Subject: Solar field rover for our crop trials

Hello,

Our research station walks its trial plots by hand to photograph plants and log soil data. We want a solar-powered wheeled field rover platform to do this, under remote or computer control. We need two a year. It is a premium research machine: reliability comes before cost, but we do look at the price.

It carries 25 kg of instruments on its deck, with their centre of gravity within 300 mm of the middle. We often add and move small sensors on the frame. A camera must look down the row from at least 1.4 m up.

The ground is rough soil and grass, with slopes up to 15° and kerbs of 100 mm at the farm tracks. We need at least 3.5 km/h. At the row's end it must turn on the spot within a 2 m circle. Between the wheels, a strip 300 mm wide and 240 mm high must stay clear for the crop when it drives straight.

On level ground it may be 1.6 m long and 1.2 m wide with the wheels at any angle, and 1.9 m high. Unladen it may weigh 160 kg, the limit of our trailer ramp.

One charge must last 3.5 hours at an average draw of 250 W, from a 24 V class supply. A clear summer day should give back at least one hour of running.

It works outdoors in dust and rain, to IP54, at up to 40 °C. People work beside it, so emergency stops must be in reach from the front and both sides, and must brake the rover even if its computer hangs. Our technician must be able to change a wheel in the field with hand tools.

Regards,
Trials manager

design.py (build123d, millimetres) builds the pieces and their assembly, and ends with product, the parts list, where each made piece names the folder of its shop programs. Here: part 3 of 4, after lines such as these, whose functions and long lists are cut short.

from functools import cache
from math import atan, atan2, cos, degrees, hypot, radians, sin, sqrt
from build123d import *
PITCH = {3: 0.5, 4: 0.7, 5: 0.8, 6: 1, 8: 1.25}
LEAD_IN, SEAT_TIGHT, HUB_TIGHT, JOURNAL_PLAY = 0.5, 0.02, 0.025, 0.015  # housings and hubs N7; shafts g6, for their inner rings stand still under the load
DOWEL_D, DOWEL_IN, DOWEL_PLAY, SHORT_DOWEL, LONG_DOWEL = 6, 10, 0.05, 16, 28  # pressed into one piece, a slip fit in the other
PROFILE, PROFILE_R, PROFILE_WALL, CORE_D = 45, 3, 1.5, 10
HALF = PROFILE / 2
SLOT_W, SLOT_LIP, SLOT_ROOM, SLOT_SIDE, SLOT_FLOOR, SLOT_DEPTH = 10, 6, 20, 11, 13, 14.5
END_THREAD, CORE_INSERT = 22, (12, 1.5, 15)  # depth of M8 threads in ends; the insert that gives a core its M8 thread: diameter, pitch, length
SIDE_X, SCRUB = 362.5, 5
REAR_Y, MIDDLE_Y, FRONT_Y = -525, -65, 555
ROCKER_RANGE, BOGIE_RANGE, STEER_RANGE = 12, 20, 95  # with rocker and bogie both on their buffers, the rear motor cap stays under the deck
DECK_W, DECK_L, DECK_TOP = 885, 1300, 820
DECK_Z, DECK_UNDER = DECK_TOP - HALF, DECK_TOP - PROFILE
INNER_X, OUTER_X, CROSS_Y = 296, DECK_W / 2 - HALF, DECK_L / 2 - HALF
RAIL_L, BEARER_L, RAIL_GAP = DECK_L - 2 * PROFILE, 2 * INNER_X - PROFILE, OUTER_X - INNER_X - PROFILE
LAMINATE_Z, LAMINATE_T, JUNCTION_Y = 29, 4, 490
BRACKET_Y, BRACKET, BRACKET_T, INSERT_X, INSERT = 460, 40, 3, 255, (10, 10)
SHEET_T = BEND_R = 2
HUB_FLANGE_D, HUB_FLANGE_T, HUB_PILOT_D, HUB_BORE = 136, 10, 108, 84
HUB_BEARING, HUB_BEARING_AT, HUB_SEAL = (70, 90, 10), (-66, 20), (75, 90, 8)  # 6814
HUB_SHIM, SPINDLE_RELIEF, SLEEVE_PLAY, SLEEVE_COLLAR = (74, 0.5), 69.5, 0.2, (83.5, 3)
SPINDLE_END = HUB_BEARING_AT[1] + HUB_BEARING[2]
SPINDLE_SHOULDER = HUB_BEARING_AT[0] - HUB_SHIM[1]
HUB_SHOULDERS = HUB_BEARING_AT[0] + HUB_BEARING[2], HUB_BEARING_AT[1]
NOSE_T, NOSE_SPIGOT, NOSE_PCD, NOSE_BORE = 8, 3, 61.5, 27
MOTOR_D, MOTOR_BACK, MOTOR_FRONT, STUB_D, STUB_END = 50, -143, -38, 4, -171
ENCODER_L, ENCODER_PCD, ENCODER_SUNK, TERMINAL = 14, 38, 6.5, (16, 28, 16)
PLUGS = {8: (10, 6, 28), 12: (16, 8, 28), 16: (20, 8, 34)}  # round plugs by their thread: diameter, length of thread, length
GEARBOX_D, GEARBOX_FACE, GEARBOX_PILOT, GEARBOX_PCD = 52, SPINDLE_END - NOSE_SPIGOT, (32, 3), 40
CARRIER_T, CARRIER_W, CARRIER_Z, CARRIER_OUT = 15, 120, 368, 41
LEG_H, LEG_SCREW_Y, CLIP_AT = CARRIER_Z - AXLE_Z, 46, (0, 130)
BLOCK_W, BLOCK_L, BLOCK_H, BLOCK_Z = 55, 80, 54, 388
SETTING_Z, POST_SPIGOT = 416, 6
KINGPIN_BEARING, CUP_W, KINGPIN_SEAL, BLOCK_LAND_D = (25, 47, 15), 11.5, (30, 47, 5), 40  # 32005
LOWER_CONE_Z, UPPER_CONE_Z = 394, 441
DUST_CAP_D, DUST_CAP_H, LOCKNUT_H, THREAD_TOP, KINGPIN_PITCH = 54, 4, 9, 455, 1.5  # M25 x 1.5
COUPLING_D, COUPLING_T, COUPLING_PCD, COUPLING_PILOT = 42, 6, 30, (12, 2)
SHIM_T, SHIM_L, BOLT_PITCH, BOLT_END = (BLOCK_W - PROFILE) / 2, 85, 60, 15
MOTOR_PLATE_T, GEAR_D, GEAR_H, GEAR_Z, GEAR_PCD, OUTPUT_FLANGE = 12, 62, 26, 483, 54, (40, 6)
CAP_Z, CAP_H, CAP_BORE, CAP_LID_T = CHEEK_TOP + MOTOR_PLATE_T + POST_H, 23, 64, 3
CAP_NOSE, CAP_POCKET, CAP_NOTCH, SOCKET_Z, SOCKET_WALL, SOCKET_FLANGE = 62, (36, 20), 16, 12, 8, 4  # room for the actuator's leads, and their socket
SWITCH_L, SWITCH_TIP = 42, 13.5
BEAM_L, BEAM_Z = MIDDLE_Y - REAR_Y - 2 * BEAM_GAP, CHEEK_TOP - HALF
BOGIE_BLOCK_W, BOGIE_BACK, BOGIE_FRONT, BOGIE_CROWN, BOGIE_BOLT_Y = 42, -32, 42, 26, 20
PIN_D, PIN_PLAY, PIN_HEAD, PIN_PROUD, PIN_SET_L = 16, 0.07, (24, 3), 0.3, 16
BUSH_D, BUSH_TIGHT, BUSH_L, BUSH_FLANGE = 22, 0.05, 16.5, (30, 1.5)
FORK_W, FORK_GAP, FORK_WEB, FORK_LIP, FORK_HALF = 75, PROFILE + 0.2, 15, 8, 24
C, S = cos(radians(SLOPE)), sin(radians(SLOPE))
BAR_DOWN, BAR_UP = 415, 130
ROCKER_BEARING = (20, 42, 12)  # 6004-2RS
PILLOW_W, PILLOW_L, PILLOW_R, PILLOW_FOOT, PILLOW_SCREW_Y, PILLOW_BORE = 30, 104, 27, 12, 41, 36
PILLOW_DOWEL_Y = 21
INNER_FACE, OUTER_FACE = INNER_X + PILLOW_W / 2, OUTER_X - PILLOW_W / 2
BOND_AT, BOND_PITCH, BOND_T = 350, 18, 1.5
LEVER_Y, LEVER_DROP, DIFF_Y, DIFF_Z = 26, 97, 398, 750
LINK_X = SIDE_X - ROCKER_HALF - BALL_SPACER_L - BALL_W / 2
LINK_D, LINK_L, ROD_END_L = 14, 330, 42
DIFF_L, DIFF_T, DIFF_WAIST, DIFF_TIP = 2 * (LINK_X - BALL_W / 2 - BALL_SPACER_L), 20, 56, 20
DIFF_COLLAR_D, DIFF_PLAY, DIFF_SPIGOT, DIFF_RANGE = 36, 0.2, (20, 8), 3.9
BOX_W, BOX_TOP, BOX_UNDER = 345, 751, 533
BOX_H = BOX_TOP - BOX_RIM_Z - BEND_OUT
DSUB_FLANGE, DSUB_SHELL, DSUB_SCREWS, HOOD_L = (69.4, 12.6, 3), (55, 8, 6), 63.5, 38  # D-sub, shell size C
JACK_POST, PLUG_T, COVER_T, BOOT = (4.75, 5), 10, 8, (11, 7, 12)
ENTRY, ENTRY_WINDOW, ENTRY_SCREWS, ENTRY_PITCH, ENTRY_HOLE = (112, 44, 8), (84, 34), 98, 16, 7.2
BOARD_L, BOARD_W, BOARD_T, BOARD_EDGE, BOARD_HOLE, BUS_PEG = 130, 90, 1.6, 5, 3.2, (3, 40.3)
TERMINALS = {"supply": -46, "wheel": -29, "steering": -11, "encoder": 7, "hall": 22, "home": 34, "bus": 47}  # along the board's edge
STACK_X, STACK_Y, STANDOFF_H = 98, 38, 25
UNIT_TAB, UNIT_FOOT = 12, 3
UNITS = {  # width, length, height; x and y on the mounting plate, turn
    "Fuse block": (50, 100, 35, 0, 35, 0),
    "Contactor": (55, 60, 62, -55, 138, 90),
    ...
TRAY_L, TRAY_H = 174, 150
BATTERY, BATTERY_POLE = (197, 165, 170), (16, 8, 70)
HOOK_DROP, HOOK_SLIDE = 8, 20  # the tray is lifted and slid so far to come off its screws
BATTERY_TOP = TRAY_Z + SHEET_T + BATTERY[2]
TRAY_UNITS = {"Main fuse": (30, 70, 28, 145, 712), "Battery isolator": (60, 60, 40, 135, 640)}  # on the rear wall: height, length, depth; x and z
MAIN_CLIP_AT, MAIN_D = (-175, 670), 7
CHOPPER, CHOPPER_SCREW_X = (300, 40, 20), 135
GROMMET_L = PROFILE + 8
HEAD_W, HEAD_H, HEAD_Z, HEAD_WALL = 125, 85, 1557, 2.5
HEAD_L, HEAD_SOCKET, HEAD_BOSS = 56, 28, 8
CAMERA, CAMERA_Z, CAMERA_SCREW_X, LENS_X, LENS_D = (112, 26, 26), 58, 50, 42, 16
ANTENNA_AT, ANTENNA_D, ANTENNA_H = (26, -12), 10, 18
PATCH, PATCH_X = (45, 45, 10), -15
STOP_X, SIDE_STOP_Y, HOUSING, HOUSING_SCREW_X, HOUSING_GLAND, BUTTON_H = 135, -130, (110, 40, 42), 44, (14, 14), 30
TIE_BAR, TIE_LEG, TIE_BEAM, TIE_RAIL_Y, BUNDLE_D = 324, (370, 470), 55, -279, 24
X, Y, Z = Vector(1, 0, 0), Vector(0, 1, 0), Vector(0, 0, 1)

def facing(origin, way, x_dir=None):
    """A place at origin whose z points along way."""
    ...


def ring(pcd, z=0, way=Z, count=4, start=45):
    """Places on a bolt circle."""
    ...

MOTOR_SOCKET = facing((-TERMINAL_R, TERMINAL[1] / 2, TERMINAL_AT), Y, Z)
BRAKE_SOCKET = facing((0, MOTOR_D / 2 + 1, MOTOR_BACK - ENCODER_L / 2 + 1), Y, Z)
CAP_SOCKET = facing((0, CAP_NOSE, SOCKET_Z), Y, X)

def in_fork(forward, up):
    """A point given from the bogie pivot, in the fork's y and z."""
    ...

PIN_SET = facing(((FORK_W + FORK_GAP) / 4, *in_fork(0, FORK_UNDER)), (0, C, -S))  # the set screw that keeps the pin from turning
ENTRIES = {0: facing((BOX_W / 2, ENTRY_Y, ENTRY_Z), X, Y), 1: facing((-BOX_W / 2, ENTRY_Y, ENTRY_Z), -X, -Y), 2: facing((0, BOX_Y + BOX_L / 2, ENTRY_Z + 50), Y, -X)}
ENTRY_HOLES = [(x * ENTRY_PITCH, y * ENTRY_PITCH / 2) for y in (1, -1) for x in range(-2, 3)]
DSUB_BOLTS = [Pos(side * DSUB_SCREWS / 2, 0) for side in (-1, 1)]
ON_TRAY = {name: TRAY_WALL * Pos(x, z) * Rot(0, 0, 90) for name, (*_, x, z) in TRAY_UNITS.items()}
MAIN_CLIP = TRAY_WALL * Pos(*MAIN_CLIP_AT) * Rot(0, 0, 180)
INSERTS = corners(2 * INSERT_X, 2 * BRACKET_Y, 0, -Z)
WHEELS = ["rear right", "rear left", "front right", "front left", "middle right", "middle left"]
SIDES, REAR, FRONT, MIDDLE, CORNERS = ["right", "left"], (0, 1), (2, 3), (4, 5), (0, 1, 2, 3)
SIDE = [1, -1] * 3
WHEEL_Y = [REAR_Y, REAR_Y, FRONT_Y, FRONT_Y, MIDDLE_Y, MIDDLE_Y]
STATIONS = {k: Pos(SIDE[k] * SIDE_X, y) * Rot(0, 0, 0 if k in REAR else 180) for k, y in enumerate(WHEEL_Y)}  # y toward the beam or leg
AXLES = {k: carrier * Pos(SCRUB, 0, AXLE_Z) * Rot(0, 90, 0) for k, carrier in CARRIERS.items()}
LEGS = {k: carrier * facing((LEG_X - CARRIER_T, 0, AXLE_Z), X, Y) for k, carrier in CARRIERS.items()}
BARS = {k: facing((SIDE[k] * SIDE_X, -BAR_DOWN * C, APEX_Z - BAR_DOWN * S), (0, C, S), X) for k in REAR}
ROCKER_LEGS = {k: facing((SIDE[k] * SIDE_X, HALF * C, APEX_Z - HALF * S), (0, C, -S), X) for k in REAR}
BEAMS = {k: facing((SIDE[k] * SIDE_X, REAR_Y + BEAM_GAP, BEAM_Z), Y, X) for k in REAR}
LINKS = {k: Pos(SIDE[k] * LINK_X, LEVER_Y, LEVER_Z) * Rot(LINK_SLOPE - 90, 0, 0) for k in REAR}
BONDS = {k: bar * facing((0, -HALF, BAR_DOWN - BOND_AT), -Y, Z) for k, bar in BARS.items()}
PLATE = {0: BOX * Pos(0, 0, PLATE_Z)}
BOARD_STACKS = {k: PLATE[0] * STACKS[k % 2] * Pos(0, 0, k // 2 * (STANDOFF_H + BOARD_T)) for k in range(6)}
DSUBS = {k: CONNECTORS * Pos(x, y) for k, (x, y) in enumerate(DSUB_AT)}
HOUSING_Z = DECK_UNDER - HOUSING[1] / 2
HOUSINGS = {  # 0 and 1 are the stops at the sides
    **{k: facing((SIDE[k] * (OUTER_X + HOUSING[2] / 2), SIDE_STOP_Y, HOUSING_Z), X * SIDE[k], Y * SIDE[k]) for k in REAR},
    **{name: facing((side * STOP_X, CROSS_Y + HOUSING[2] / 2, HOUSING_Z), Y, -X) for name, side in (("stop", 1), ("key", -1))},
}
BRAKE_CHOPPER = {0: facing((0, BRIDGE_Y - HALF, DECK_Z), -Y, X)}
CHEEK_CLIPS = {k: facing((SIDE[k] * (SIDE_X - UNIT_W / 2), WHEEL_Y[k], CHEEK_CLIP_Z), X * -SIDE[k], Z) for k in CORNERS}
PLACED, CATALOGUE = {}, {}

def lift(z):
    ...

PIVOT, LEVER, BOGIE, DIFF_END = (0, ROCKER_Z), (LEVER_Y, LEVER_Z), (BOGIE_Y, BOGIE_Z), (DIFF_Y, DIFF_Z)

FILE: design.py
PILLOW_DOWELS = [(k, facing((SIDE[k] * x, y, DECK_UNDER - DOWEL_IN), Z)) for k in REAR for x in (INNER_X, OUTER_X) for y in (-PILLOW_DOWEL_Y, PILLOW_DOWEL_Y)]
CAP_PLUG = Pos(0, 0, CAP_Z) * CAP_SOCKET * Pos(0, 0, SOCKET_FLANGE)
SWITCH_PLUG = facing((0, SWITCH_TIP + SWITCH_L - PLUGS[8][1], SETTING_Z), Y)
CABLE_TIES = {
    "bar": {k: bar * lift(BAR_DOWN - TIE_BAR) * Rot(0, 0, 90 + 90 * SIDE[k]) for k, bar in BARS.items()},
    "upper leg": {k: leg * lift(TIE_LEG[0] - HALF) * Rot(0, 0, 90) for k, leg in ROCKER_LEGS.items()},
    "lower leg": {k: leg * lift(TIE_LEG[1] - HALF) * Rot(0, 0, 90) for k, leg in ROCKER_LEGS.items()},
    "rear beam": {k: beam * lift(BEAM_L / 2 - TIE_BEAM) * Rot(0, 0, 90 + 90 * SIDE[k]) for k, beam in BEAMS.items()},
    "front beam": {k: beam * lift(BEAM_L / 2 + TIE_BEAM) * Rot(0, 0, 90 + 90 * SIDE[k]) for k, beam in BEAMS.items()},
    "rail": {k: facing((SIDE[k] * INNER_X, TIE_RAIL_Y, DECK_Z), Y, -Z) for k in REAR},
}


# ---------------------------------------------------------------- materials, bodies and order of assembly

EXTRUDED, BAR, SHEET, STRONG = "aluminium 6063-T6", "aluminium 6061-T6", "aluminium 5052-H32", "aluminium 7075-T6"
STAINLESS, BOX_PAINT, GOLD = "stainless steel 303", "#c2ab8b paint", "#c8861e paint"
MADE = {  # material, finish
    **dict.fromkeys(["Cross member", "Inner rail", "Outer rail", "Bearer", "Rocker bar", "Rocker leg", "Bogie beam", "Rail bridge", "Panel bracket"], (EXTRUDED, "aluminium")),
    **dict.fromkeys(["Corner plate", "Rocker plate", "Beam cheek", "Leg cheek", "Cheek shim", "Mounting plate", "Differential bar", "Differential link", "Pillow block", "Fork",
                     "Bogie block", "Kingpin block", "Middle post", "Motor plate", "Motor cap", "Cap post", "Carrier top", "Carrier leg", "Gusset", "Spindle", "Nose plate", "Hub", "Hub sleeve",
                     "Rocker hub", "Lever spacer", "Stop tie", "Box spacer", "Plate spacer", "Mast foot", "Battery post", "Beam plate", "Pivot plate"], (BAR, "aluminium")),
    **dict.fromkeys(["Shaft spacer", "Dust cap", "Coupling hub"], (STAINLESS, "stainless steel")),
    **dict.fromkeys(["Rocker shaft", "Bogie pin", "Ball spacer", "Differential pivot", "Kingpin"], ("stainless steel 420", "stainless steel")),  # bar as sold, quenched and tempered
    **dict.fromkeys(["Battery strap", "Rim half", "Type plate"], (SHEET, "aluminium")),
    **dict.fromkeys(["End strip", "Cap lid", "Connector panel"], (SHEET, "black paint")),
    **dict.fromkeys(["Box shell", "Box rim", "Box lid"], (SHEET, BOX_PAINT)),
    **dict.fromkeys(["Battery tray", "Head lid"], (SHEET, GOLD)),
    **dict.fromkeys(["Bush", "Coupling disc"], ("phosphor bronze", "phosphor bronze")),
    **dict.fromkeys(["Lid gasket", "Battery pad"], ("foam", "black rubber")),
    "Drive cap": (STRONG, "aluminium"),
    "Rocker buffer": ("rubber EPDM", "black rubber"),
    "Bogie buffer": ("TPE", "black rubber"),  # polyurethane of 90 Shore A
    "Mast": ("alloy steel 42CrMo4", "zinc steel"),
    "Battery clamp": (BAR, "black paint"),
    "Head shell": ("PA12", GOLD),
    "Controller board": ("FR4", "green plastic"),
}
FOLDERS = {name: name.lower().replace(" ", "_") for name in MADE}


def thread(d, place, depth, male=False, pitch=None):
    """A bought part's thread, from a place down its -z."""
    return {"male": male, "d": d, "pitch": pitch or PITCH[d], "from": list(place.position), "to": list((place * lift(-depth)).position)}


def bought(name, finish, material, grams, *threads):
    return {"bought": name, "finish": finish, "material": material, "grams": grams, **({"threads": list(threads)} if threads else {})}


STEEL, PLASTIC = "steel C45", "PA6-GF30"
GEARMOTOR = "DC motor 24 V 200 W, 0.4 N m, suppressed, with planetary gearbox 81:1"
ACTUATOR = "steering actuator: brushless motor 24 V 80 W with encoder and strain wave gear size 17, 100:1, IP54"
SOLAR, TYRE = "framed solar panel 100 W 18 V, 1200 x 540 x 35", "turf tyre 13 x 5.00-6 with inner tube"
BRAKE = "spring-applied brake 24 V 6 W 0.6 N m with latching hand release and magnetic encoder 5 V, 128 pulses, IP65"
STOP_STATION = "emergency stop button in a slim housing, latching, 2 NC contacts 24 V 3 A, IP65"
KEY_STATION = "key switch in a slim housing, off - on - start with spring return, 24 V 6 A, IP65"
ISOLATOR, SPLIT_ENTRY, DSUB_PLUG = "battery isolator 48 V 100 A with removable key and glands, IP66", "split cable entry for 10 leads, with strain relief, IP65", "D-sub plug, 37 poles, with hood"
HUB_6814, KINGPIN_32005, ROD_END = "sealed ball bearing 6814 C3 70 x 90 x 10", "taper roller bearing 32005 25 x 47 x 15", "rod end M8, male, stainless"
ROCKER_6004 = "sealed ball bearing 6004-2RS 20 x 42 x 12"
BOUGHT = {
    "Tyre": bought(TYRE, "black rubber", "rubber NR", 1600),
    "Inner tube": bought(TYRE, "black rubber", "rubber NR", 280),
    "Wheel motor": bought(GEARMOTOR, "black paint", STEEL, 700, *[thread(3, place, 7) for place in ring(ENCODER_PCD, MOTOR_BACK, -Z, 2, 90)], thread(12, MOTOR_SOCKET, PLUGS[12][1] + 1, pitch=1)),
    "Wheel rotor": bought(GEARMOTOR, "steel", STEEL, 400),
    "Wheel gearbox": bought(GEARMOTOR, "steel", STEEL, 430, *[thread(5, place, 10) for place in ring(GEARBOX_PCD, GEARBOX_FACE)]),
    "Gearbox output": bought(GEARMOTOR, "steel", STEEL, 340),
    "Wheel brake": bought(BRAKE, "black paint", STEEL, 140, thread(8, BRAKE_SOCKET * lift(PLUGS[8][1]), PLUGS[8][1], True, 1)),
    "Rear wheel brake": bought(BRAKE, "aluminium", STEEL, 140, thread(8, BRAKE_SOCKET * lift(PLUGS[8][1]), PLUGS[8][1], True, 1)),
    "Motor plug": bought("keyed plug M12, L-coded, 4 x 16 A, two contacts to a lead, IP67", "black plastic", PLASTIC, 18, thread(12, Location(), PLUGS[12][1], True, 1)),
    "Brake plug": bought("keyed plug M8, 6 poles, 1.5 A, IP67", "black plastic", PLASTIC, 6, thread(8, lift(PLUGS[8][1]), PLUGS[8][1], pitch=1)),
    "Switch plug": bought("keyed plug M8, 3 poles, IP67", "black plastic", PLASTIC, 6, thread(8, lift(PLUGS[8][1]), PLUGS[8][1], pitch=1)),
    "Cap socket": bought("keyed hybrid socket M16, 3 x 12 A and 5 signal poles, IP67", "zinc steel", "brass C360", 22, thread(16, Location(), SOCKET_WALL, True, 1.5),
                         thread(16, lift(SOCKET_FLANGE + PLUGS[16][1]), PLUGS[16][1], True, 0.75)),
    "Cap plug": bought("keyed hybrid plug M16, 3 x 12 A and 5 signal poles, IP67", "black plastic", PLASTIC, 25, thread(16, lift(PLUGS[16][1]), PLUGS[16][1], pitch=0.75)),
    "Key": bought("parallel key DIN 6885 A 5 x 5 x 28", "steel", STEEL, 5),
    "Hub shim": bought("laminated shim 70 x 74 x 1, in layers of 0.05", "stainless steel", "stainless steel 304", 2),
    "Hub bearing inner ring": bought(HUB_6814, "steel", "bearing steel 100Cr6", 55),
    "Hub bearing outer ring": bought(HUB_6814, "steel", "bearing steel 100Cr6", 85),
    "Hub seal": bought("radial shaft seal 75 x 90 x 8", "black rubber", "rubber NBR", 20),
    "Kingpin bearing cone": bought(KINGPIN_32005, "steel", "bearing steel 100Cr6", 75),
    "Kingpin bearing cup": bought(KINGPIN_32005, "steel", "bearing steel 100Cr6", 37),
    "Kingpin seal": bought("radial shaft seal 30 x 47 x 5", "black rubber", "rubber NBR", 8),
    "Kingpin locknut": bought("self-locking bearing nut KMK 5, M25 x 1.5 x 9", "zinc steel", STEEL, 35, thread(25, lift(LOCKNUT_H), LOCKNUT_H, pitch=KINGPIN_PITCH)),
    "Steering gear": bought(ACTUATOR, "blackened steel", STEEL, 260, *[thread(4, place, 10) for place in ring(GEAR_PCD, 0, -Z)]),
    "Steering flexspline": bought(ACTUATOR, "steel", STEEL, 160, *[thread(4, place, 10) for place in ring(COUPLING_PCD, -OUTPUT_FLANGE[1], -Z)]),
    "Wave generator": bought(ACTUATOR, "steel", STEEL, 50),
    "Steering rotor": bought(ACTUATOR, "steel", STEEL, 100),
    "Steering stator": bought(ACTUATOR, "black paint", STEEL, 220),
    "Steering encoder": bought(ACTUATOR, "black plastic", PLASTIC, 10),
    "Home switch": bought("inductive switch M8 x 1, 24 V, PNP", "stainless steel", STAINLESS, 14, thread(8, lift(SWITCH_L), SWITCH_L, True, 1)),
    "Rocker bearing inner ring": bought(ROCKER_6004, "steel", "bearing steel 100Cr6", 24),
    "Rocker bearing outer ring": bought(ROCKER_6004, "steel", "bearing steel 100Cr6", 45),
    "Rod end": bought(ROD_END, "stainless steel", STAINLESS, 32, thread(8, facing((ROD_END_L, 0, 0), X), 25, True)),
    "Rod end ball": bought(ROD_END, "stainless steel", "stainless steel 420", 8),
    "Slot nut": bought("slot nut M8 for a 10 mm slot", "zinc steel", STEEL, 20, thread(8, lift(-0.5), SLOT_SIDE - 1)),
    "Bonding slot nut": bought("slot nut 2 x M5 for a 10 mm slot", "zinc steel", STEEL, 42, *[thread(5, Pos(x, 0, -0.5), SLOT_SIDE - 1) for x in (-BOND_PITCH / 2, BOND_PITCH / 2)]),
    "Housing slot nut": bought("slot nut M5 for a 10 mm slot", "zinc steel", STEEL, 20, thread(5, lift(-0.5), SLOT_SIDE - 1)),
    "Core insert": bought("threaded insert M8 in M12 x 1.5, 15 long", "zinc steel", STEEL, 6, thread(CORE_INSERT[0], Location(), CORE_INSERT[2], True, CORE_INSERT[1]), thread(8, Location(), CORE_INSERT[2])),
    "Bridge pin": bought("light spring pin ISO 13337 10 x 30", "stainless steel", "stainless spring steel 301", 5),
    "Bonding lug": bought("two-hole cable lug M5, tinned", "aluminium", "copper", 6),
    "Cable clip": bought("P-clip 15 mm, rubber-lined", "black plastic", "stainless steel 304", 6),
    "Cheek clip": bought("P-clip 15 mm, rubber-lined", "black plastic", "stainless steel 304", 6),
    "Main clip": bought("P-clip 7 mm, rubber-lined", "black plastic", "stainless steel 304", 4),
    "Setting plug": bought("rubber stopper for an 8 mm hole", "black rubber", "rubber NBR", 1),
    "Vent": bought("pressure vent M12 x 1.5 with membrane, IP67", "black plastic", PLASTIC, 3, thread(12, Location(), 10, True, 1.5)),
    "Mast grommet": bought("cable grommet with long sleeve, for a 12 mm hole", "black rubber", "rubber EPDM", 3),
    "Cable tie": {**bought("cable tie 300 x 4.8", "black plastic", "PA6", 2), "flexible": True},
    "Panel frame": bought(SOLAR, "aluminium", EXTRUDED, 1300, *[thread(6, place, INSERT[1]) for place in INSERTS]),
    "Panel laminate": bought(SOLAR, "white plastic", "glass", 5600),
    "Solar cells": bought(SOLAR, "#3f5f9f plastic", "glass", 70),
    "Junction box": bought(SOLAR, "black plastic", PLASTIC, 120),
    "Emergency stop button": bought(STOP_STATION, "red plastic", PLASTIC, 30),
    "Stop housing": bought(STOP_STATION, "yellow plastic", PLASTIC, 140),
    "Key switch": bought(KEY_STATION, "black plastic", PLASTIC, 40),
    "Switch housing": bought(KEY_STATION, "dark grey plastic", PLASTIC, 140),
    "Stereo camera": bought("stereo camera, USB, 5 V 2 W, IP65", "black paint", BAR, 110, *[thread(4, facing((x, 0, 0), -Z), 10) for x in (-CAMERA_SCREW_X, CAMERA_SCREW_X)]),
    "Antenna": bought("stub antenna 2.4 GHz, M6 stud", "dark grey plastic", "ASA", 12, thread(6, Location(), 9, True)),
    "Satellite antenna": bought("active patch antenna for RTK, L1 and L2, on its own ground plane, self-adhesive", "black plastic", "ASA", 45),
    "D-sub socket": bought("D-sub socket, 37 poles, sealed", "zinc steel", PLASTIC, 18, *[thread(3, bolt, DSUB_FLANGE[2]) for bolt in DSUB_BOLTS]),
    "Jack post": bought("D-sub jack post M3, male and female", "brass", "brass C360", 1, thread(3, Location(), SHEET_T + DSUB_FLANGE[2], True), thread(3, lift(JACK_POST[1]), JACK_POST[1] - 1)),
    "D-sub plug": bought(DSUB_PLUG, "#8a7a66 plastic", "ASA", 45),
    "Plug boot": bought(DSUB_PLUG, "#d9d0c0 plastic", "TPE", 1),
    "D-sub cover": bought("D-sub dust cover, size C", "#262a3c plastic", "ASA", 5),
    "Cable entry": bought(SPLIT_ENTRY, "black plastic", PLASTIC, 22),
    "Entry insert": bought(SPLIT_ENTRY, "black rubber", "rubber EPDM", 22),
    "Standoff": bought("standoff M3 x 25, male and female", "brass", "brass C360", 5, thread(3, Location(), 6, True), thread(3, lift(STANDOFF_H), 8)),
    "Fuse block": bought("fuse block 32 V 100 A, two feeds, 7 + 2 mini blade fuses, with minus bar", "black plastic", PLASTIC, 220),
    "Contactor": bought("contactor 24 V 80 A, coil 4 W with diode, two auxiliary contacts", "black plastic", PLASTIC, 350),
    "Precharge module": bought("precharge module 24 V: relay and 4.7 ohm 25 W, gives the contactor's coil free at 90 % of the line voltage", "grey plastic", PLASTIC, 60),
    "Brake chopper": bought("brake chopper 30.5 V with resistor 2.7 ohm 300 W and thermostat, IP65", "aluminium", EXTRUDED, 520),

    "Converter": bought("DC converter 24 V to 12 V and 5 V, 60 W, fused", "aluminium", BAR, 180),
    "Computer": bought("fanless computer 12 V 10 W with CAN and USB", "dark grey paint", BAR, 400),
    "Charge controller": bought("solar boost charge controller 24 V 8 A, fused", "blue paint", BAR, 450),
    "Satellite receiver": bought("RTK satellite receiver, USB, 5 V 0.7 W, external antenna", "red paint", BAR, 45),
    "Inertial sensor": bought("inertial sensor with compass, USB, 5 V 0.4 W", "orange paint", BAR, 20),
    "Radio": bought("radio modem 2.4 GHz, USB, 5 V 1 W, external antenna", "blue plastic", "ABS", 30),
    "Battery": bought("LiFePO4 battery 12.8 V 40 Ah for use in series, with protection board for 80 A continuous and thermistor", "#b8781c plastic", "ABS V0", 5200),
    "Main fuse": bought("sealed fuse holder with 70 A fuse", "black plastic", PLASTIC, 90),
    "Battery isolator": bought(ISOLATOR, "black plastic", PLASTIC, 190),
    "Isolator key": bought(ISOLATOR, "red plastic", PLASTIC, 12),
}


def seat(d, z, size):
    """A round face about the piece's z; size is a grade, or the whole band."""
    return {"at": [0, d / 2, z], "size": size if isinstance(size, str) else [-size / 2, size / 2]}


def level(r, z, band):
    """A flat face, by a point so far from the piece's z."""
    return {"at": [0, r, z], "place": band / 2}


FITS = {  # of bearings, bushes and pins, and the lengths that set their end play
    "Hub": [*[seat(HUB_BEARING[1] - HUB_TIGHT, z + HUB_BEARING[2] / 2, 0.024) for z in HUB_BEARING_AT],
            *[level(HUB_BORE / 2 + 1, z, 0.04) for z in HUB_SHOULDERS]],
    "Hub sleeve": [level(HUB_SHIM[0] / 2 - 1, z, 0.04) for z in HUB_SHOULDERS],
    "Spindle": [*[seat(HUB_BEARING[0] - JOURNAL_PLAY, z + HUB_BEARING[2] / 2, 0.02) for z in HUB_BEARING_AT], level(HUB_SHIM[0] / 2 - 1, SPINDLE_SHOULDER, 0.1), level(NOSE_PCD / 2, SPINDLE_END, 0.1)],
    "Kingpin": [seat(KINGPIN_BEARING[0] - JOURNAL_PLAY, LOWER_CONE_Z + KINGPIN_BEARING[2] / 2 - CARRIER_Z, 0.014)],
    "Kingpin block": [seat(KINGPIN_BEARING[1] - SEAT_TIGHT, z - BLOCK_Z, 0.025) for z in (LOWER_CONE_Z + KINGPIN_BEARING[2] / 2, UPPER_CONE_Z - KINGPIN_BEARING[2] / 2)],
    "Pillow block": [seat(ROCKER_BEARING[1] - SEAT_TIGHT, PILLOW_W - ROCKER_BEARING[2] / 2, 0.025)],
    "Rocker shaft": [seat(ROCKER_BEARING[0] - JOURNAL_PLAY, z, 0.014) for z in (-ROCKER_BEARING[2] / 2, OUTER_FACE - INNER_FACE + ROCKER_BEARING[2] / 2)],
    "Bush": [seat(BUSH_D + BUSH_TIGHT, BUSH_L / 2, 0.016), seat(PIN_D, BUSH_L / 2, "H7"), *[level(BUSH_FLANGE[0] / 2 - 2, z, 0.04) for z in (-BUSH_FLANGE[1], 0)]],
    "Bogie pin": [seat(PIN_D - PIN_PLAY, FORK_W / 2, 0.018)],
    "Bogie block": [seat(BUSH_D, BOGIE_BLOCK_W / 2, "H7"), *[level(BUSH_D, z, 0.04) for z in (0, BOGIE_BLOCK_W)]],
    "Fork": [{"at": [PIN_SET.position.X, *in_fork(0, PIN_D / 2)], "size": "H7"}, *[{"at": [side * FORK_GAP / 2, *in_fork(0, -PIN_D)], "place": 0.03} for side in (-1, 1)]],
    "Differential bar": [seat(BUSH_D, DIFF_T / 2, "H7")],
    "Differential pivot": [seat(PIN_D - PIN_PLAY, DIFF_T / 2, 0.018)],
}
ON_WHEEL = ["Tyre", "Inner tube", "Rim half", "Rim bolt", "Rim nut", "Rim screw", "Hub", "Grease plug", "Hub seal", "Hub bearing outer ring", "Drive cap", "Drive cap screw", "Key", "Key set screw", "Gearbox output"]
ON_CARRIER = ["Carrier top", "Carrier leg", "Gusset", "Gusset screw", "Leg screw", "Cable clip", "Clip screw", "Spindle", "Spindle screw", "Hub bearing inner ring", "Hub sleeve", "Hub shim", "Nose plate",
              "Nose screw", "Gearbox screw", "Wheel gearbox", "Wheel motor", "Rear wheel brake", "Wheel brake", "Motor end screw", "Motor plug", "Brake plug", "Kingpin", "Kingpin screw", "Kingpin bearing cone",
              "Dust cap", "Dust ring", "Kingpin locknut", "Coupling disc", "Coupling hub", "Coupling screw", "Steering flexspline", "Leg dowel", "Clocking dowel"]
ON_STATION = ["Beam cheek", "Leg cheek", "Cheek shim", "Cheek bolt", "Cheek nut", "Cheek screw", "Middle post", "Post screw", "Stop pin", "Kingpin block", "Kingpin seal",
              "Kingpin bearing cup", "Home switch", "Home switch nut", "Motor plate", "Gear screw", "Steering gear", "Steering stator", "Steering encoder", "Cap post", "Motor cap",
              "Cap lid", "Cap screw", "Cap socket", "Cap plug", "Switch plug", "Setting plug", "Cheek clip", "Cheek clip screw"]
ON_BOGIE = ["Bogie beam", "Bogie block", "Bogie dowel", "Bush", "Beam plate", "Beam screw"]
ON_ROCKER = ["Rocker bar", "Rocker leg", "Rocker plate", "Rocker bolt", "Rocker nut", "Rocker shaft", "Rocker hub", "Shaft spacer", "Shaft washer", "Shaft screw",
             "Rocker bearing inner ring", "Lever spacer", "Lever bolt", "Lever nut", "Fork", "Fork screw", "Bogie pin", "Pin washer", "Pin screw", "Pin set screw", "Buffer pin", "Bogie buffer",
             "Bonding slot nut", "Bonding lug", "Bonding screw"]
EVERY = None


def of(k, *names):
    """The copies of these pieces in frame k, or in every frame."""
    return [copy for name in names for key, copy, _ in PLACED[name] if k is EVERY or key == k]


def one(k, name, index=0):
    return of(k, name)[index]


def ties(k, *where):
    return [one((place, k), "Cable tie") for place in where]


def bodies():
    found = {"deck": ["Cross member-1"]}
    for k, side in enumerate(SIDES):
        found[f"{side} rocker"] = of(k, *ON_ROCKER) + of(FRONT[k], *ON_STATION) + [one(k, "Ball spacer"), one(k, "Rod end ball")] + ties(k, "bar", "upper leg", "lower leg")
        found[f"{side} bogie"] = of(k, *ON_BOGIE, *ON_STATION) + of(MIDDLE[k], *ON_STATION, *ON_CARRIER) + ties(k, "rear beam", "front beam")
        found[f"{side} link"] = of(k, "Differential link", "Link nut", "Rod end")
    found["differential"] = of(EVERY, "Differential bar", "Link screw") + of("bar", "Bush") + [one(k, name, 1) for k in REAR for name in ("Ball spacer", "Rod end ball")]
    for k, wheel in enumerate(WHEELS):
        found[f"{wheel} wheel"], found[f"{wheel} wheel rotor"] = of(k, *ON_WHEEL), of(k, "Wheel rotor")
        if k in CORNERS:
            found[f"{wheel} carrier"], found[f"{wheel} steering rotor"] = of(k, *ON_CARRIER), of(k, "Steering rotor", "Wave generator")
    return found


def frame_of(k):
    """The body that holds station k."""
    return f"{SIDES[k % 2]} {'rocker' if k in FRONT else 'bogie'}"


def carrier_of(k):
    return f"{WHEELS[k]} carrier" if k in CORNERS else frame_of(k)


def hinge(name, parent, at, axis, body=None, **more):
    return {"name": name, "type": "hinge", "on": parent, "moves": body or name, "at": list(at), "axis": list(axis), **more}


def joints():
    # The suspension has no drives: the ground moves it
    found = [hinge(f"{side} rocker", "deck", (SIDE[k] * SIDE_X, *PIVOT), X, range=[-ROCKER_RANGE, ROCKER_RANGE], holds_by="load") for k, side in enumerate(SIDES)]
    found.append(hinge("differential", "deck", (0, *DIFF_END), Z, range=[-DIFF_RANGE, DIFF_RANGE], holds_by="load"))
    for k, side in enumerate(SIDES):
        found.append({**hinge(f"{side} link", f"{side} rocker", (SIDE[k] * LINK_X, *LEVER), X), "type": "ball", "range": {"tilt": [-8, 8], "lean": [-8, 8], "turn": [-25, 25]}})
        found.append(hinge(f"{side} bogie", f"{side} rocker", (SIDE[k] * SIDE_X, *BOGIE), X, range=[-BOGIE_RANGE, BOGIE_RANGE], holds_by="load"))
    for k, wheel in enumerate(WHEELS):
        kingpin, axle = (SIDE[k] * SIDE_X, WHEEL_Y[k]), AXLES[k].position
        if k in CORNERS:
            found.append(hinge(f"{wheel} steering", frame_of(k), (*kingpin, SETTING_Z), Z, carrier_of(k), range=[-STEER_RANGE, STEER_RANGE]))
            found.append(hinge(f"{wheel} steering rotor", frame_of(k), (*kingpin, GEAR_Z + GEAR_H), Z))
        found.append(hinge(f"{wheel} wheel", carrier_of(k), axle, -X))
        found.append(hinge(f"{wheel} wheel rotor", carrier_of(k), (AXLES[k] * lift(MOTOR_FRONT)).position, -X))
    return found


def joins():
    # The rubber stopper and the grommet are pushed in by hand and hold by their own squeeze
    seats = [("Hub bearing outer ring", "Hub"), ("Hub seal", "Hub"), ("Kingpin bearing cup", "Kingpin block"), ("Kingpin seal", "Kingpin block"), ("Key", "Gearbox output"),
             ("Buffer pin", "Fork"), ("Setting plug", "Kingpin block"), ("Leg dowel", "Carrier leg"), ("Clocking dowel", "Carrier top"), ("Bogie dowel", "Bogie block")]
    pairs = [(copy, one(k, host)) for name, host in seats for k, copy, _ in PLACED[name]]
    pairs += [(copy, one(k, "Bogie block")) for k in REAR for copy in of(k, "Bush")] + [(one("bar", "Bush"), "Differential bar-1")]
    pairs += [(copy, one(k, "Pillow block", index // 2)) for k in REAR for index, copy in enumerate(of(k, "Pillow dowel"))]
    pairs += [(one(k, "Stop pin"), inner_cheek(k)) for k in CORNERS]
    pairs += [*zip(of(EVERY, "Rocker bearing outer ring", "Bridge pin"), of(EVERY, "Pillow block", "Rail bridge")), ("Mast grommet-1", "Cross member-2")]
    pairs += [(copy, "Box rim-1") for copy in of(EVERY, "Lid standoff")] + [(copy, "Battery tray-1") for copy in of(EVERY, "Tray nut", "Tray stud")]  # clinched into the sheet
    glued = [("Head shell-1", "Mast-1"), ("Type plate-1", "Box shell-1"), ("Lid gasket-1", "Box lid-1"), ("Satellite antenna-1", "Head shell-1")]
    glued += [(copy, one(k, "Battery clamp")) for k, copy, _ in PLACED["Battery pad"]]
    glued += [("Connector panel-1", "Box shell-1")]  # screwed on over a bead of sealant
    glued += [(copy, "Panel laminate-1") for copy in of(EVERY, "Solar cells", "Junction box", "Panel frame")]  # as sold: laminated and set in silicone, whose thickness is not drawn
    hosts = {"bar": "Rocker bar", "upper leg": "Rocker leg", "lower leg": "Rocker leg", "rear beam": "Bogie beam", "front beam": "Bogie beam", "rail": "Inner rail"}
    return ([[*pair, "press"] for pair in pairs] + [[*pair, "glue"] for pair in glued] + [["Box rim-1", "Box shell-1", "weld"]]  # TIG fillet along the rim's upper edge
            + [[copy, one(k, hosts[where]), "tie"] for (where, k), copy, _ in PLACED["Cable tie"]])


def inner_cheek(k):
    return of(k, "Beam cheek", "Leg cheek")[(SIDE[k] > 0) == (k in REAR)]


def put(copies, way, travel):
    return [{"put": copies if isinstance(copies, list) else [copies], "from": [round(v, 6) + 0 for v in way], "travel": travel}]


def by_path(copies, *moves):
    return [{"put": copies, "path": [[round(v, 6) + 0 for v in move] for move in moves]}]


def inside_box(name):
    """Nuts come up through the open box and go onto their screws."""
    return [step for _, copy, place in PLACED[name] for step in by_path([copy], place.z_axis.direction * 45, Z * -BOX_H)]


def along_axis(k, name, travel, way=1):
    """Steps that bring each copy in along its own z; those that come the same way go in together."""
    steps = {}
    for key, copy, place in PLACED[name]:
        if k is EVERY or key == k:
            steps.setdefault(tuple(round(v * way, 6) + 0 for v in place.z_axis.direction), []).append(copy)
    return [step for direction, copies in steps.items() for step in put(copies, direction, travel)]


def screws(k, *names):
    return [step for name in names for step in along_axis(k, name, int(CATALOGUE[name]["bought"].rpartition("x")[2].split(".")[0]) + 3)]


def first(copies):
    return [{"put": copies if isinstance(copies, list) else [copies]}]


def aside(name, steps, way, travel):
    """Builds a group on the bench, and brings it in."""
    return [{"group": name, "steps": steps}] + put(f"@{name}", way, travel)


def bearing(k, index, outer, inner):
    return [one(k, outer, index), one(k, inner, index)]


def wheel_steps(k):
    name, out, rings = WHEELS[k], X * SIDE[k], ("Hub bearing outer ring", "Hub bearing inner ring")
    hub = (first(of(k, "Hub")) + put(bearing(k, 0, *rings), -out, 36) + put(of(k, "Hub sleeve"), out, 95) + put(bearing(k, 1, *rings), out, 18)
           + put(of(k, "Hub seal"), -out, 12) + screws(k, "Grease plug"))
    tyre = first(of(k, "Tyre", "Inner tube")) + along_axis(k, "Rim half", 70) + screws(k, "Rim bolt") + along_axis(k, "Rim nut", 14)
    gearmotor = first(of(k, "Wheel motor", "Wheel rotor", "Wheel gearbox", "Gearbox output")) + put(of(k, "Key"), -Z, 8)
    return (first(of(k, "Carrier leg")) + put(of(k, "Leg dowel"), Z, 14) + put(of(k, "Spindle"), out, 6) + screws(k, "Spindle screw") + put(of(k, "Hub shim"), out, 100)
            + aside(f"{name} hub", hub, out, 125) + put(of(k, "Nose plate"), out, 12) + screws(k, "Nose screw") + aside(f"{name} gearmotor", gearmotor, -out, 180)
            + screws(k, "Gearbox screw") + put(of(k, "Drive cap"), out, 35) + screws(k, "Drive cap screw", "Key set screw")
            + put(of(k, "Rear wheel brake", "Wheel brake"), -out, 32) + screws(k, "Motor end screw") + along_axis(k, "Motor plug", 12) + along_axis(k, "Brake plug", 10)
            + put(of(k, "Cable clip"), -out, 10) + screws(k, "Clip screw") + aside(f"{name} tyre", tyre, out, 130) + screws(k, "Rim screw"))


def station_steps(k):
    name, cheeks = WHEELS[k], of(k, "Beam cheek", "Leg cheek")
    steps = first(of(k, "Carrier top")) + put(of(k, "Clocking dowel"), Z if k in MIDDLE else -Z, 14) + put(of(k, "Gusset"), -Z, 10) + screws(k, "Gusset screw")
    if k in MIDDLE:
        steps += put(of(k, "Middle post"), Z, 10) + screws(k, "Post screw") + put(cheeks, Z, 65) + screws(k, "Cheek screw")
    else:
        rings = ("Kingpin bearing cup", "Kingpin bearing cone")
        block = first(of(k, "Kingpin block")) + put(bearing(k, 0, *rings), -Z, 25) + put(bearing(k, 1, *rings), Z, 20) + put(of(k, "Kingpin seal"), -Z, 8)
        motor = (first(of(k, "Motor plate")) + put(of(k, "Steering gear", "Steering flexspline", "Wave generator", "Steering rotor", "Steering stator", "Steering encoder"), Z, 18)
                 + screws(k, "Gear screw") + put(of(k, "Coupling hub"), -Z, 6) + screws(k, "Coupling screw"))
        steps += (put(of(k, "Kingpin"), -Z, 98) + screws(k, "Kingpin screw") + aside(f"{name} block", block, Z, 78) + put(of(k, "Dust ring"), Z, 20) + put(of(k, "Dust cap"), Z, 20) + put(of(k, "Kingpin locknut"), Z, 18)
                  + along_axis(k, "Home switch", 30) + along_axis(k, "Home switch nut", 20) + along_axis(k, "Switch plug", 10) + put(of(k, "Coupling disc"), Z, 10)
                  + aside(f"{name} inner cheek", first(inner_cheek(k)) + put(of(k, "Stop pin"), -Z, 12), Z, 95) + put([c for c in cheeks if c != inner_cheek(k)], Z, 90)
                  + screws(k, "Cheek screw") + aside(f"{name} actuator", motor, Z, 20) + put(of(k, "Cap post"), Z, 10) + put(of(k, "Motor cap"), Z, 26) + along_axis(k, "Cap socket", 12) + put(of(k, "Cap lid"), Z, 5)
                  + screws(k, "Cap screw") + along_axis(k, "Cap plug", 12) + along_axis(k, "Setting plug", 15) + along_axis(k, "Cheek clip", 10) + screws(k, "Cheek clip screw"))
    return steps + aside(f"{name} wheel unit", wheel_steps(k), -Z, 50) + screws(k, "Leg screw")


def bolt_on(k, way):
    """The shims are slid in along the profile, behind the cheeks' tails."""
    steps = aside(f"{WHEELS[k]} station", station_steps(k), way, 110)
    for copy, side in zip(of(k, "Cheek shim"), (1, -1)):
        steps += by_path([copy], way * -(SHIM_L + 5), STATIONS[k].x_axis.direction * side * PROFILE)
    return steps + screws(k, "Cheek bolt") + along_axis(k, "Cheek nut", 18)


def side_steps(k):
    name, out, up_bar, down_leg = SIDES[k], X * SIDE[k], Vector(0, C, S), Vector(0, C, -S)
    inner_plate, outer_plate = of(k, "Rocker plate")[::-SIDE[k]]
    block = first(of(k, "Bogie block")) + along_axis(k, "Bush", 20, -1) + put(of(k, "Bogie dowel"), -Z, 14)
    bogie = (first(of(k, "Bogie beam")) + aside(f"{name} bogie block", block, Z, 22) + along_axis(k, "Beam plate", 5)
             + screws(k, "Beam screw") + bolt_on(REAR[k], -Y) + bolt_on(MIDDLE[k], Y))
    steps = (first(of(k, "Rocker bar")) + put(of(k, "Bonding slot nut"), -up_bar, 90) + along_axis(k, "Bonding lug", 5) + screws(k, "Bonding screw") + put(of(k, "Fork"), -up_bar, 12)
             + screws(k, "Fork screw") + put(inner_plate, -out, 10) + put(of(k, "Rocker leg", "Rocker hub", "Lever spacer"), out, 50) + put(outer_plate, out, 10)
             + screws(k, "Rocker bolt", "Lever bolt") + along_axis(k, "Rocker nut", 14) + put(of(k, "Rocker shaft"), -out, 90) + put(of(k, "Shaft spacer"), out, 30))
    for index, way in enumerate((-out, out)):
        pillow = first(one(k, "Pillow block", index)) + put(bearing(k, index, "Rocker bearing outer ring", "Rocker bearing inner ring"), -way, 15)
        pillow += put(of(k, "Pillow dowel")[2 * index: 2 * index + 2], Z, 14)
        steps += aside(f"{name} pillow block {index + 1}", pillow, way, 15)
    return (steps + along_axis(k, "Shaft washer", 22) + screws(k, "Shaft screw") + bolt_on(FRONT[k], down_leg) + aside(f"{name} bogie", bogie, -Z, 60)
            + put(of(k, "Bogie pin"), out, 80) + along_axis(k, "Pin washer", 5) + screws(k, "Pin screw", "Pin set screw") + put(of(k, "Bogie buffer"), Y, 30) + put(of(k, "Buffer pin"), out, 78))


def deck_steps():
    steps = first(of(0, "Bearer")) + put(of("bearers", "Slot nut"), X, BEARER_L) + along_axis("bearers", "Core insert", 18)
    steps += [step for k in REAR for step in put(of(k, "Inner rail"), X * SIDE[k], 10)] + put(of("inner rails", "Slot nut"), Y, RAIL_L) + along_axis("inner rails", "Core insert", 18)
    steps += along_axis(0, "Brake chopper", 10) + screws(0, "Chopper screw")
    steps += screws(EVERY, "Bearer screw") + put(of(EVERY, "Panel bracket"), Z, 45) + screws(EVERY, "Panel bracket screw")
    for k, end in enumerate(("rear", "front")):
        steps += aside(f"{end} member", first(of(k, "Cross member")) + put(of(f"{end} member", "Slot nut", "Housing slot nut"), X, DECK_W), Y * -SIDE[k], 10)
    for k, side in enumerate(SIDES):
        rail = first(of(k, "Outer rail")) + put(of(f"{side} rail", "Slot nut", "Housing slot nut"), Y, RAIL_L) + along_axis(f"{side} rail", "Core insert", 18)
        steps += aside(f"{side} rail", rail, X * SIDE[k], 50)
        for index in (0, 1):
            steps += aside(f"{side} bridge {index + 1}", first(one(k, "Rail bridge", index)) + put(one(k, "Bridge pin", index), X * -SIDE[k], 35), Z, 50)
    return (steps + screws(EVERY, "Bridge screw") + along_axis(0, "End strip", 5) + screws(0, "Rail screw") + put(of(1, "Corner plate"), Z, 6) + put(of(-1, "Corner plate"), -Z, 6) + screws(0, "Corner screw"))


def differential_steps():
    steps = []
    for k, side in enumerate(SIDES):
        out, forward = X * SIDE[k], LINKS[k].z_axis.direction
        link = first(of(k, "Differential link")) + along_axis(k, "Link nut", 6) + put(bearing(k, 0, "Rod end", "Rod end ball"), -forward, 22) + put(bearing(k, 1, "Rod end", "Rod end ball"), forward, 22)
        steps += put(one(k, "Ball spacer"), -out, 48) + aside(f"{side} link", link, -out, 35) + along_axis(k, "Lever nut", 20)
    bar = first(of(0, "Differential bar")) + put(of("bar", "Bush"), -Z, 20) + put(of(0, "Differential pivot"), Z, 25)
    steps += put(of(0, "Pivot plate"), -Z, 10) + screws(0, "Pivot plate screw")
    return (steps + aside("differential bar", bar, -Z, 40) + along_axis(0, "Pivot washer", 5) + screws(0, "Pivot screw")
            + put([one(k, "Ball spacer", 1) for k in REAR], -Z, 25) + screws(EVERY, "Link screw"))


def box_steps():
    panel = (first(of(0, "Connector panel")) + along_axis(EVERY, "D-sub socket", 10, -1) + along_axis(EVERY, "Jack post", 8) + put(of(0, "D-sub plug", "Plug boot"), -Y, 8)
             + put(of(1, "D-sub plug", "Plug boot"), -Y, 8) + along_axis(EVERY, "D-sub cover", 8) + screws(EVERY, "Plug screw", "Cover screw"))
    entries = [step for k, entry in ENTRIES.items() for step in put(of(k, "Cable entry", "Entry insert"), entry.z_axis.direction, 10)]
    shell = (first(of(0, "Box shell")) + aside("box rim", first(of(0, "Box rim")) + along_axis(0, "Lid standoff", 10, -1), -Z, 20) + aside("connector panel", panel, -Y, 15)
             + screws(0, "Connector panel screw") + inside_box("Connector panel nut") + entries + screws(EVERY, "Entry screw")
             + inside_box("Entry nut") + along_axis(0, "Vent", 14) + inside_box("Vent nut") + put(of(0, "Type plate"), -Y, 5) + put(of(EVERY, "Plate spacer"), -Z, 200))
    plate = first(of(0, "Mounting plate")) + put(of(0, *UNITS), -Z, 10) + screws(0, "Unit screw")
    for right, left in (REAR, FRONT, MIDDLE):
        plate += put(of(right, "Standoff") + of(left, "Standoff"), -Z, 10) + put(of(right, "Controller board") + of(left, "Controller board"), -Z, 10)
    shell += aside("mounting plate", plate + screws(EVERY, "Board screw"), -Z, 200)
    return put(of(EVERY, "Box spacer"), -Z, 10) + aside("box", shell, -Z, 30) + screws(EVERY, "Hanger screw")


def battery_steps():
    """The batteries are clamped in the tray on the bench, and the tray is hooked onto its four screws, which are then tightened."""
    tray = (first(of(0, "Battery tray")) + along_axis(EVERY, "Tray nut", 5) + along_axis(0, "Tray stud", 20, -1) + put(of(EVERY, "Battery strap")[:2], -Y, 5) + put(of(EVERY, "Battery strap")[2:], Y, 5)
            + screws(EVERY, "Tray screw") + put(of(0, "Main fuse", "Main clip"), -Y, 15) + put(of(0, "Battery isolator", "Isolator key"), -Y, 15) + along_axis(0, "Stud nut", 12)
            + put(of(0, "Battery post"), Z, 160) + screws(0, "Tray floor screw") + put("Battery-1", Z, 160) + put("Battery-2", Z, 160))
    for k in (0, 1):
        tray += aside(f"battery clamp {k + 1}", first(of(k, "Battery clamp")) + put(of(k, "Battery pad"), -Z, 8), Z, 15)
    hooked = by_path(["@battery"], Z * HOOK_DROP, X * -HOOK_SLIDE, Z * -60, X * HOOK_SLIDE, Z * -180, Y * DECK_L)
    return screws(EVERY, "Strap screw") + [{"group": "battery", "steps": tray + screws(0, "Clamp screw")}] + hooked


def order():
    steps = deck_steps()
    for k, side in enumerate(SIDES):
        steps += aside(f"{side} side", side_steps(k), -Z, 250)
        steps += by_path(of(k, "Pillow screw")[:2], Z * -100, X * -150 * SIDE[k], Z * -DECK_Z) + by_path(of(k, "Pillow screw")[2:], Z * -100, X * 100 * SIDE[k])
        for index in (0, 1):
            tie = first(one(k, "Stop tie", index)) + put(one(k, "Rocker buffer", index), X * SIDE[k], RAIL_GAP)
            steps += aside(f"{side} stop {index + 1}", tie, Z, 45)
    head = (first(of(0, "Head shell")) + put(of(0, "Antenna"), Z, 12) + along_axis(0, "Antenna nut", 8) + put(of(0, "Satellite antenna"), Y, HEAD_L)
            + put(of(0, "Stereo camera"), Y, 32) + screws(0, "Camera screw") + put(of(0, "Head lid"), Y, 8) + screws(0, "Head screw") + put(of(0, "Mast"), -Z, 32))
    for k in REAR:
        steps += by_path(of(k, "Tie screw")[:2], X * -80 * SIDE[k], Z * 100) + put(of(k, "Tie screw")[2:], X * SIDE[k], 70)
    return (steps + differential_steps() + box_steps() + battery_steps()
            + put(of(0, "Mast grommet"), -Z, GROMMET_L + 5) + put(of(0, "Mast foot"), Z, 15) + screws(0, "Foot screw") + aside("mast", head, Z, 35) + screws(0, "Mast set screw")
            + [step for k in HOUSINGS for step in put(of(k, "Stop housing", "Emergency stop button", "Switch housing", "Key switch"), -Z, 10)] + screws(EVERY, "Housing screw")
            + [{"put": of(EVERY, "Cable tie"), "in_place": "tied"}] + put(of(0, "Panel frame", "Panel laminate", "Solar cells", "Junction box"), Z, 200)
            + screws(EVERY, "Panel screw")
            + aside("lid", first(of(0, "Box lid")) + put(of(0, "Lid gasket"), Z, 8), -Z, 20) + screws(0, "Lid screw"))


def steer(centre=None):
    """Sets the corner wheels square to a turning point on the middle axle, so far to the right; without one, straight ahead."""
    angles = [0 if centre is None else degrees(atan((WHEEL_Y[k] - MIDDLE_Y) / (SIDE[k] * SIDE_X - centre))) for k in CORNERS]
    return {f"{WHEELS[k]} steering": round(angle, 1) for k, angle in zip(CORNERS, angles)}


# ---------------------------------------------------------------- cables

BLACK, PALE, RED, GREY = "black rubber", "#b9a78c plastic", "red plastic", "grey plastic"
CABLE_D = {"wheel": 6.5, "encoder": 5, "steering": 6.3, "home": 3.5}
ENDS = [(k, kind) for k in (0, 4, 2) for kind in list(CABLE_D)[: 2 if k in MIDDLE else 4]]  # of the right side; the left is its mirror
LANES = [(-7, 6), (0, 6), (7, 6), (-9, 0), (-3, 0), (3, 0), (9, 0), (-6, -6), (0, -6), (6, -6)]  # where each lies in the bundle
HOLES = [4, 2, 3, 0, 9, 7, 8, 6, 1, 5]  # and in the entry plate
PLUGGED = {(1, "encoder"): 0, (5, "encoder"): 1}  # these two leave by the D-sub plugs
TURN_X, UNDER_PANEL, PLUG_BOW = 20, DECK_TOP + 8, 24
APPROACH = {  # from the last tie toward each end
    (0, "wheel"): [(298, -402, 474)],
    (0, "encoder"): [(288, -402, 462)],
    (0, "home"): [(330, -375, 425)],
    (0, "steering"): [(300, -325, 525), (332, -372, 524)],
    (4, "wheel"): [(288, -190, 445), (254, -75, 385)],
    (4, "encoder"): [(282, -190, 430), (246, -75, 370)],
    (2, "wheel"): [(318, 352, 492), (294, 425, 468)],
    (2, "encoder"): [(316, 352, 480), (284, 425, 458)],
    (2, "home"): [(362, 410, 435)],
    (2, "steering"): [(312, 290, 575), (310, 355, 565), (335, 405, 540)],
}
STEERING_LOOP = [(78, 56, 462), (135, 62, 432), (160, 25, 392), (125, 0, 345)]  # from cheek to carrier: inboard of the kingpin, beyond it, and how high
ROUND_THE_BACK = [(285, -350, 540), (270, -480, 495), (310, -572, 492), (395, -575, 497), (440, -520, 527), (436, -420, 540), (398, -385, 532)]  # the rear right steering cable


def cable(d, finish, *points):
    """Each point is a body, a place and, if it is held there, a direction; elsewhere the cable runs on smoothly."""
    spots = [Vector(point[1]) for point in points]
    runs = [(b - a).normalized() for a, b in zip(spots, spots[1:])]
    ways = [Vector(point[2]) if len(point) > 2 else (runs[i - 1] + runs[i]).normalized() for i, point in enumerate(points)]
    return {"d": d, "finish": finish, "through": [[point[0], [round(v, 1) for v in spot], [round(v, 3) + 0 for v in way]] for point, spot, way in zip(points, spots, ways)]}


def held(body, frame, spot, way):
    """A point and a direction, given in a frame of their own."""
    place = frame * facing(spot, way)
    return body, place.position, place.z_axis.direction


def into_plug(body, place, size):
    return held(body, place, (0, 0, PLUGS[size][2]), -Z)


def free(body, spots, side=1, shift=(0, 0)):
    """Points of a free run, mirrored by side and shifted across the bundle."""
    return [(body, (side * (x + shift[0]), y, z + shift[1])) for x, y, z in spots]


def on_deck(*spots):
    return free("deck", spots)


def terminal(k, name, way=1):
    """The mouth of a terminal on board k; way 1 leaves it, -1 enters."""
    return held("deck", BOARD_STACKS[k], (TERMINALS[name], BOARD_W / 2 - 1, STANDOFF_H + BOARD_T + 4), Y * way)


def on_unit(name, x=0, y=0, way=1):
    """A terminal in a unit's cover, which looks down; way 1 leaves it, -1 enters."""
    return held("deck", PLATE[0] * Pos(*UNITS[name][3:5]), (x, y, -UNITS[name][2]), Z * -way)


def through_entry(entry, hole, way=1):
    return [held("deck", ENTRIES[entry], (*ENTRY_HOLES[hole], z), Z * way) for z in (-SHEET_T - 2, ENTRY[2] + 2)[::way]]


def jumper(d, finish, start, end, drop):
    """A lead that hangs between two terminals."""
    middle = (start[1] + end[1]) / 2
    return cable(d, finish, start, ("deck", (middle.X, middle.Y, min(start[1].Z, end[1].Z) - drop)), end)


def out_of_box(k, kind, lane):
    if (k, kind) in PLUGGED:
        plug = held("deck", DSUBS[PLUGGED[k, kind]], (0, 0, SHEET_T + HOOD_L + BOOT[2]), Z)
        run = [(plug[1].X - 14, -716, 670), (plug[1].X / 3 - 100, -686, 610), (-180, -640, 545), (-212, -570, 505), (-232, -470, 545)]
        return [plug] + free("deck", run, shift=(0, LANES[lane][1]))
    start, entry = terminal(k, kind), through_entry(k % 2, HOLES[lane])
    middle, level = (start[1] + entry[0][1]) / 2, entry[0][1]
    return [start, ("deck", (SIDE[k] * (TURN_X + 4 * (k // 2)), middle.Y, middle.Z)), ("deck", (SIDE[k] * 70, level.Y, level.Z), X * SIDE[k]), *entry]


def leg_cable(k, kind, lane):
    """From a controller board up to the deck, along the rocker and the bogie, to one end at a wheel station."""
    side, rocker, frame, shift = k % 2, f"{SIDES[k % 2]} rocker", frame_of(k), LANES[lane]

    def run(body, *spots):
        return free(body, spots, SIDE[k], shift)

    def tie(body, where, way):
        return [held(body, CABLE_TIES[where][side], (HALF + BUNDLE_D / 2 - shift[1], shift[0] * SIDE[k], 0), Z * way)]

    points = out_of_box(k, kind, lane) + run("deck", (255, -385, 665), (287, -335, 742)) + tie("deck", "rail", 1)
    if k in FRONT:
        points += run("deck", (288, -150, 735), (281, -75, 650)) + run(rocker, (305, 10, 592), (352, 100, 608), (362, 180, 640)) + tie(rocker, "upper leg", 1)
        points += tie(rocker, "lower leg", 1) if kind != "steering" else []
    else:
        points += run("deck", (290, -170, 748)) + run(rocker, (302, -158, 705)) + tie(rocker, "bar", -1) + run(rocker, (298, -262, 610))
        points += run(frame, (294, -292, 510)) + (tie(frame, "rear beam", -1) if k in REAR else tie(frame, "front beam", 1)) if kind != "steering" else []
    points += free(frame, ROUND_THE_BACK if (k, kind) == (0, "steering") else APPROACH[k - side, kind], SIDE[k])
    if kind == "steering":
        return points + [into_plug(frame, STATIONS[k] * CAP_PLUG, 16)]
    if kind == "home":
        return points + [into_plug(frame, STATIONS[k] * SWITCH_PLUG, 8)]
    motor = kind == "wheel"
    off, beyond = 5.5 if motor else 12, -1 if k in REAR else 1
    if k in CORNERS:
        points += [held(frame, CHEEK_CLIPS[k], (16, beyond * SIDE[k] * y, off), Y * beyond * SIDE[k]) for y in (-8, 8)]
        points += free(carrier_of(k), [(SIDE_X - x - off, WHEEL_Y[k] + beyond * y, z) for x, y, z in STEERING_LOOP], SIDE[k])
    clip = [held(carrier_of(k), LEGS[k], (CLIP_AT[0] + 16, CLIP_AT[1] + up, -off), -Y) for up in (8, -8)]
    socket, size = (MOTOR_SOCKET, 12) if motor else (BRAKE_SOCKET, 8)
    bow = held(carrier_of(k), AXLES[k] * socket, (0, -PLUG_BOW, PLUGS[size][2] + PLUG_BOW), Y)
    return points + clip + [bow, into_plug(carrier_of(k), AXLES[k] * socket, size)]


def on_tray(name, end, way=1):
    """The gland in the right (1) or left (-1) end of a unit on the tray's wall; way 1 leaves it, -1 enters."""
    _, length, depth = TRAY_UNITS[name][:3]
    return held("deck", ON_TRAY[name], (0, -end * length / 2, depth / 2 + 5), Y * -end * way)


def battery_cables():
    """The two mains hang in loops, so that the tray can be lowered. Both are gripped at the tray."""
    top, (d, height, at) = BATTERY_TOP + BATTERY_POLE[1], BATTERY_POLE
    inner, outer = BATTERY[0] / 2 - at, BATTERY[0] / 2 + at

    def over_wall(side):
        return [("deck", (side * (outer + d / 2), 0, top - height / 2), X * side), ("deck", (side * 218, 0, top - height / 2), X * side), ("deck", (side * 244, -26, 762), -Y), ("deck", (side * 244, -88, 757), -Y)]

    clip = [held("deck", MAIN_CLIP, (16, y, MAIN_D / 2 + 1), Y) for y in (-8, 8)]
    plus = on_deck((205, -130, 600), (190, -165, 530), (160, -175, 456), (120, -180, 428), (88, -183, 470), (50, -185, 625))
    minus = on_deck((-203, -135, 560), (-208, -170, 440), (-180, -174, 310), (-143, -175, 270), (-108, -176, 315), (-84, -180, 460), (-70, -185, 600))
    return [
        cable(MAIN_D, RED, ("deck", (-inner, 0, top), Z), ("deck", (0, 0, top + inner)), ("deck", (inner, 0, top), -Z)),
        cable(MAIN_D, RED, *over_wall(1), *on_deck((232, -122, 728)), on_tray("Main fuse", 1, -1)),
        cable(MAIN_D, RED, on_tray("Main fuse", -1), ("deck", (70, -110, 676), -Z), on_tray("Battery isolator", -1, -1)),
        cable(MAIN_D, BLACK, on_tray("Battery isolator", 1), *plus, *through_entry(2, 5, -1), *on_deck((-5, -290, 642)), on_unit("Contactor", 18, 0, -1)),
        cable(MAIN_D, BLACK, *over_wall(-1), *on_deck((-226, -116, 728)), *clip, *minus, *through_entry(2, 9, -1), *on_deck((-18, -320, 648)), on_unit("Fuse block", 12, 40, -1)),
        jumper(MAIN_D, RED, on_unit("Contactor", 0, -18), on_unit("Fuse block", -12, 40, -1), 25),
    ]


def deck_cables():
    """Solar panel, key switch, chopper and mast: they run back between the panel and the bearers. The side stops' leads pass under the bridges."""

    def back(x, *spots, start=DIFF_Y + HALF):
        return [("deck", (x, y, UNDER_PANEL), -Y) for y in (start, -TRAY_L / 2)] + on_deck(*spots)

    def down_mast(x, y, lane):
        inside = [("deck", (x, CROSS_Y + y, z), -Z) for z in (HEAD_Z + HEAD_SOCKET + HEAD_WALL, DECK_UNDER)]
        return inside + on_deck((lane / 3, 595, 742), (lane, 520, 775)) + back(lane, (lane / 2, -165, 750))

    def gland(k, end, way=1):
        return held("deck", HOUSINGS[k], (end * (HOUSING[0] / 2 + HOUSING_GLAND[1]), 0, -HOUSING[2] / 2), X * end * way)

    def side_stop(k):
        return [gland(k, -SIDE[k]), *free("deck", [(420, -300, 766), (375, -348, 769), (270, -350, 769), (205, -300, 766), (200, -215, 760)], SIDE[k])]

    aerial, level = ("deck", (ANTENNA_AT[0], CROSS_Y + ANTENNA_AT[1], HEAD_Z + HEAD_H - 9), -Z), BOX_UNDER + 85
    found = [
        cable(6, BLACK, ("deck", (-55, JUNCTION_Y, DECK_TOP + 17), -X), *back(-130, (-180, -165, 740), (-208, -182, 470), (-171, -188, 393), (-100, -190, 445), (-50, -180, 640)),
              *through_entry(2, 4, -1), *on_deck((-8, -330, level), (8, -480, level + 10)), on_unit("Charge controller", -20, 10, -1)),
        cable(5, BLACK, *side_stop(1), *on_deck((-212, -160, 700), (-216, -160, 480), (-184, -160, 409), (-144, -162, 455), (-70, -168, 530), (-30, -185, 615)), *through_entry(2, 8, -1), on_unit("Contactor", 15, 18, -1)),
        cable(5, BLACK, *side_stop(0), *on_deck((150, -175, 745), (40, -180, 665)), *through_entry(2, 7, -1), *on_deck((-40, -275, 645)), on_unit("Contactor", -15, 5, -1)),
        cable(5, BLACK, gland("stop", 1), ("deck", (0, CROSS_Y + 14, HOUSING_Z), -X), gland("key", -1, -1)),
        cable(7, BLACK, gland("key", 1), *on_deck((-232, CROSS_Y - 30, HOUSING_Z), (-215, 530, 775)), *back(-200, (-130, -160, 760), (10, -178, 680)), *through_entry(2, 6, -1), *on_deck((4, -300, 640)), on_unit("Fuse block", 0, 28, -1)),
        cable(6, BLACK, held("deck", BRAKE_CHOPPER[0], (CHOPPER_SCREW_X - UNIT_TAB, 0, CHOPPER[2] - 7), X), *on_deck((160, 240, 800)), *back(160, (120, -150, 770), (45, -180, 690), start=TRAY_L / 2),
              *through_entry(2, 0, -1), *on_deck((20, -310, 650)), on_unit("Fuse block", 16, 12, -1)),
        cable(4, BLACK, ("deck", (-34, CROSS_Y, HEAD_Z + CAMERA_Z), -Y), *on_deck((-17, CROSS_Y - 17, HEAD_Z + CAMERA_Z - 3)), *down_mast(-2, -1.2, -75), *through_entry(2, 3, -1),
              *on_deck((-4, -340, level + 8), (-12, -470, level + 20)), on_unit("Computer", 35, 20, -1)),
    ]
    patch = ("deck", (PATCH_X, CROSS_Y - 14, HEAD_Z + HEAD_H - HEAD_WALL - PATCH[2]), -Z)
    for start, hole, x, y, lane, unit, run in ((patch, 2, 2.5, -1.5, 70, "Satellite receiver", (-30, -540, 660)), (aerial, 1, 1, 2.5, 80, "Radio", (70, -500, 650))):
        inward = on_deck((start[1][0] / 2, CROSS_Y - 10, HEAD_Z + 54))
        found.append(cable(2.8, BLACK, start, *inward, *down_mast(x, y, lane), *through_entry(2, hole, -1), *on_deck((x * 2, -340, level + 14), (x * 2, -450, level + 14), run), on_unit(unit, 0, -10, -1)))
    for k, side in enumerate(SIDES):
        lug = held(f"{side} rocker", BONDS[k], (BOND_PITCH / 2 + 10, 0, BOND_T + 1), X)
        run = free(f"{side} rocker", [(345, -226, 728), (314, -165, 700), (310, -95, 706)], SIDE[k])
        screw = ("deck", (SIDE[k] * INNER_X, -PILLOW_SCREW_Y - 7, DECK_UNDER - PILLOW_FOOT - 2), Y)  # its ring terminal lies under this screw and is not drawn
        found.append(cable(2.5, BLACK, lug, *run, screw))
    return found
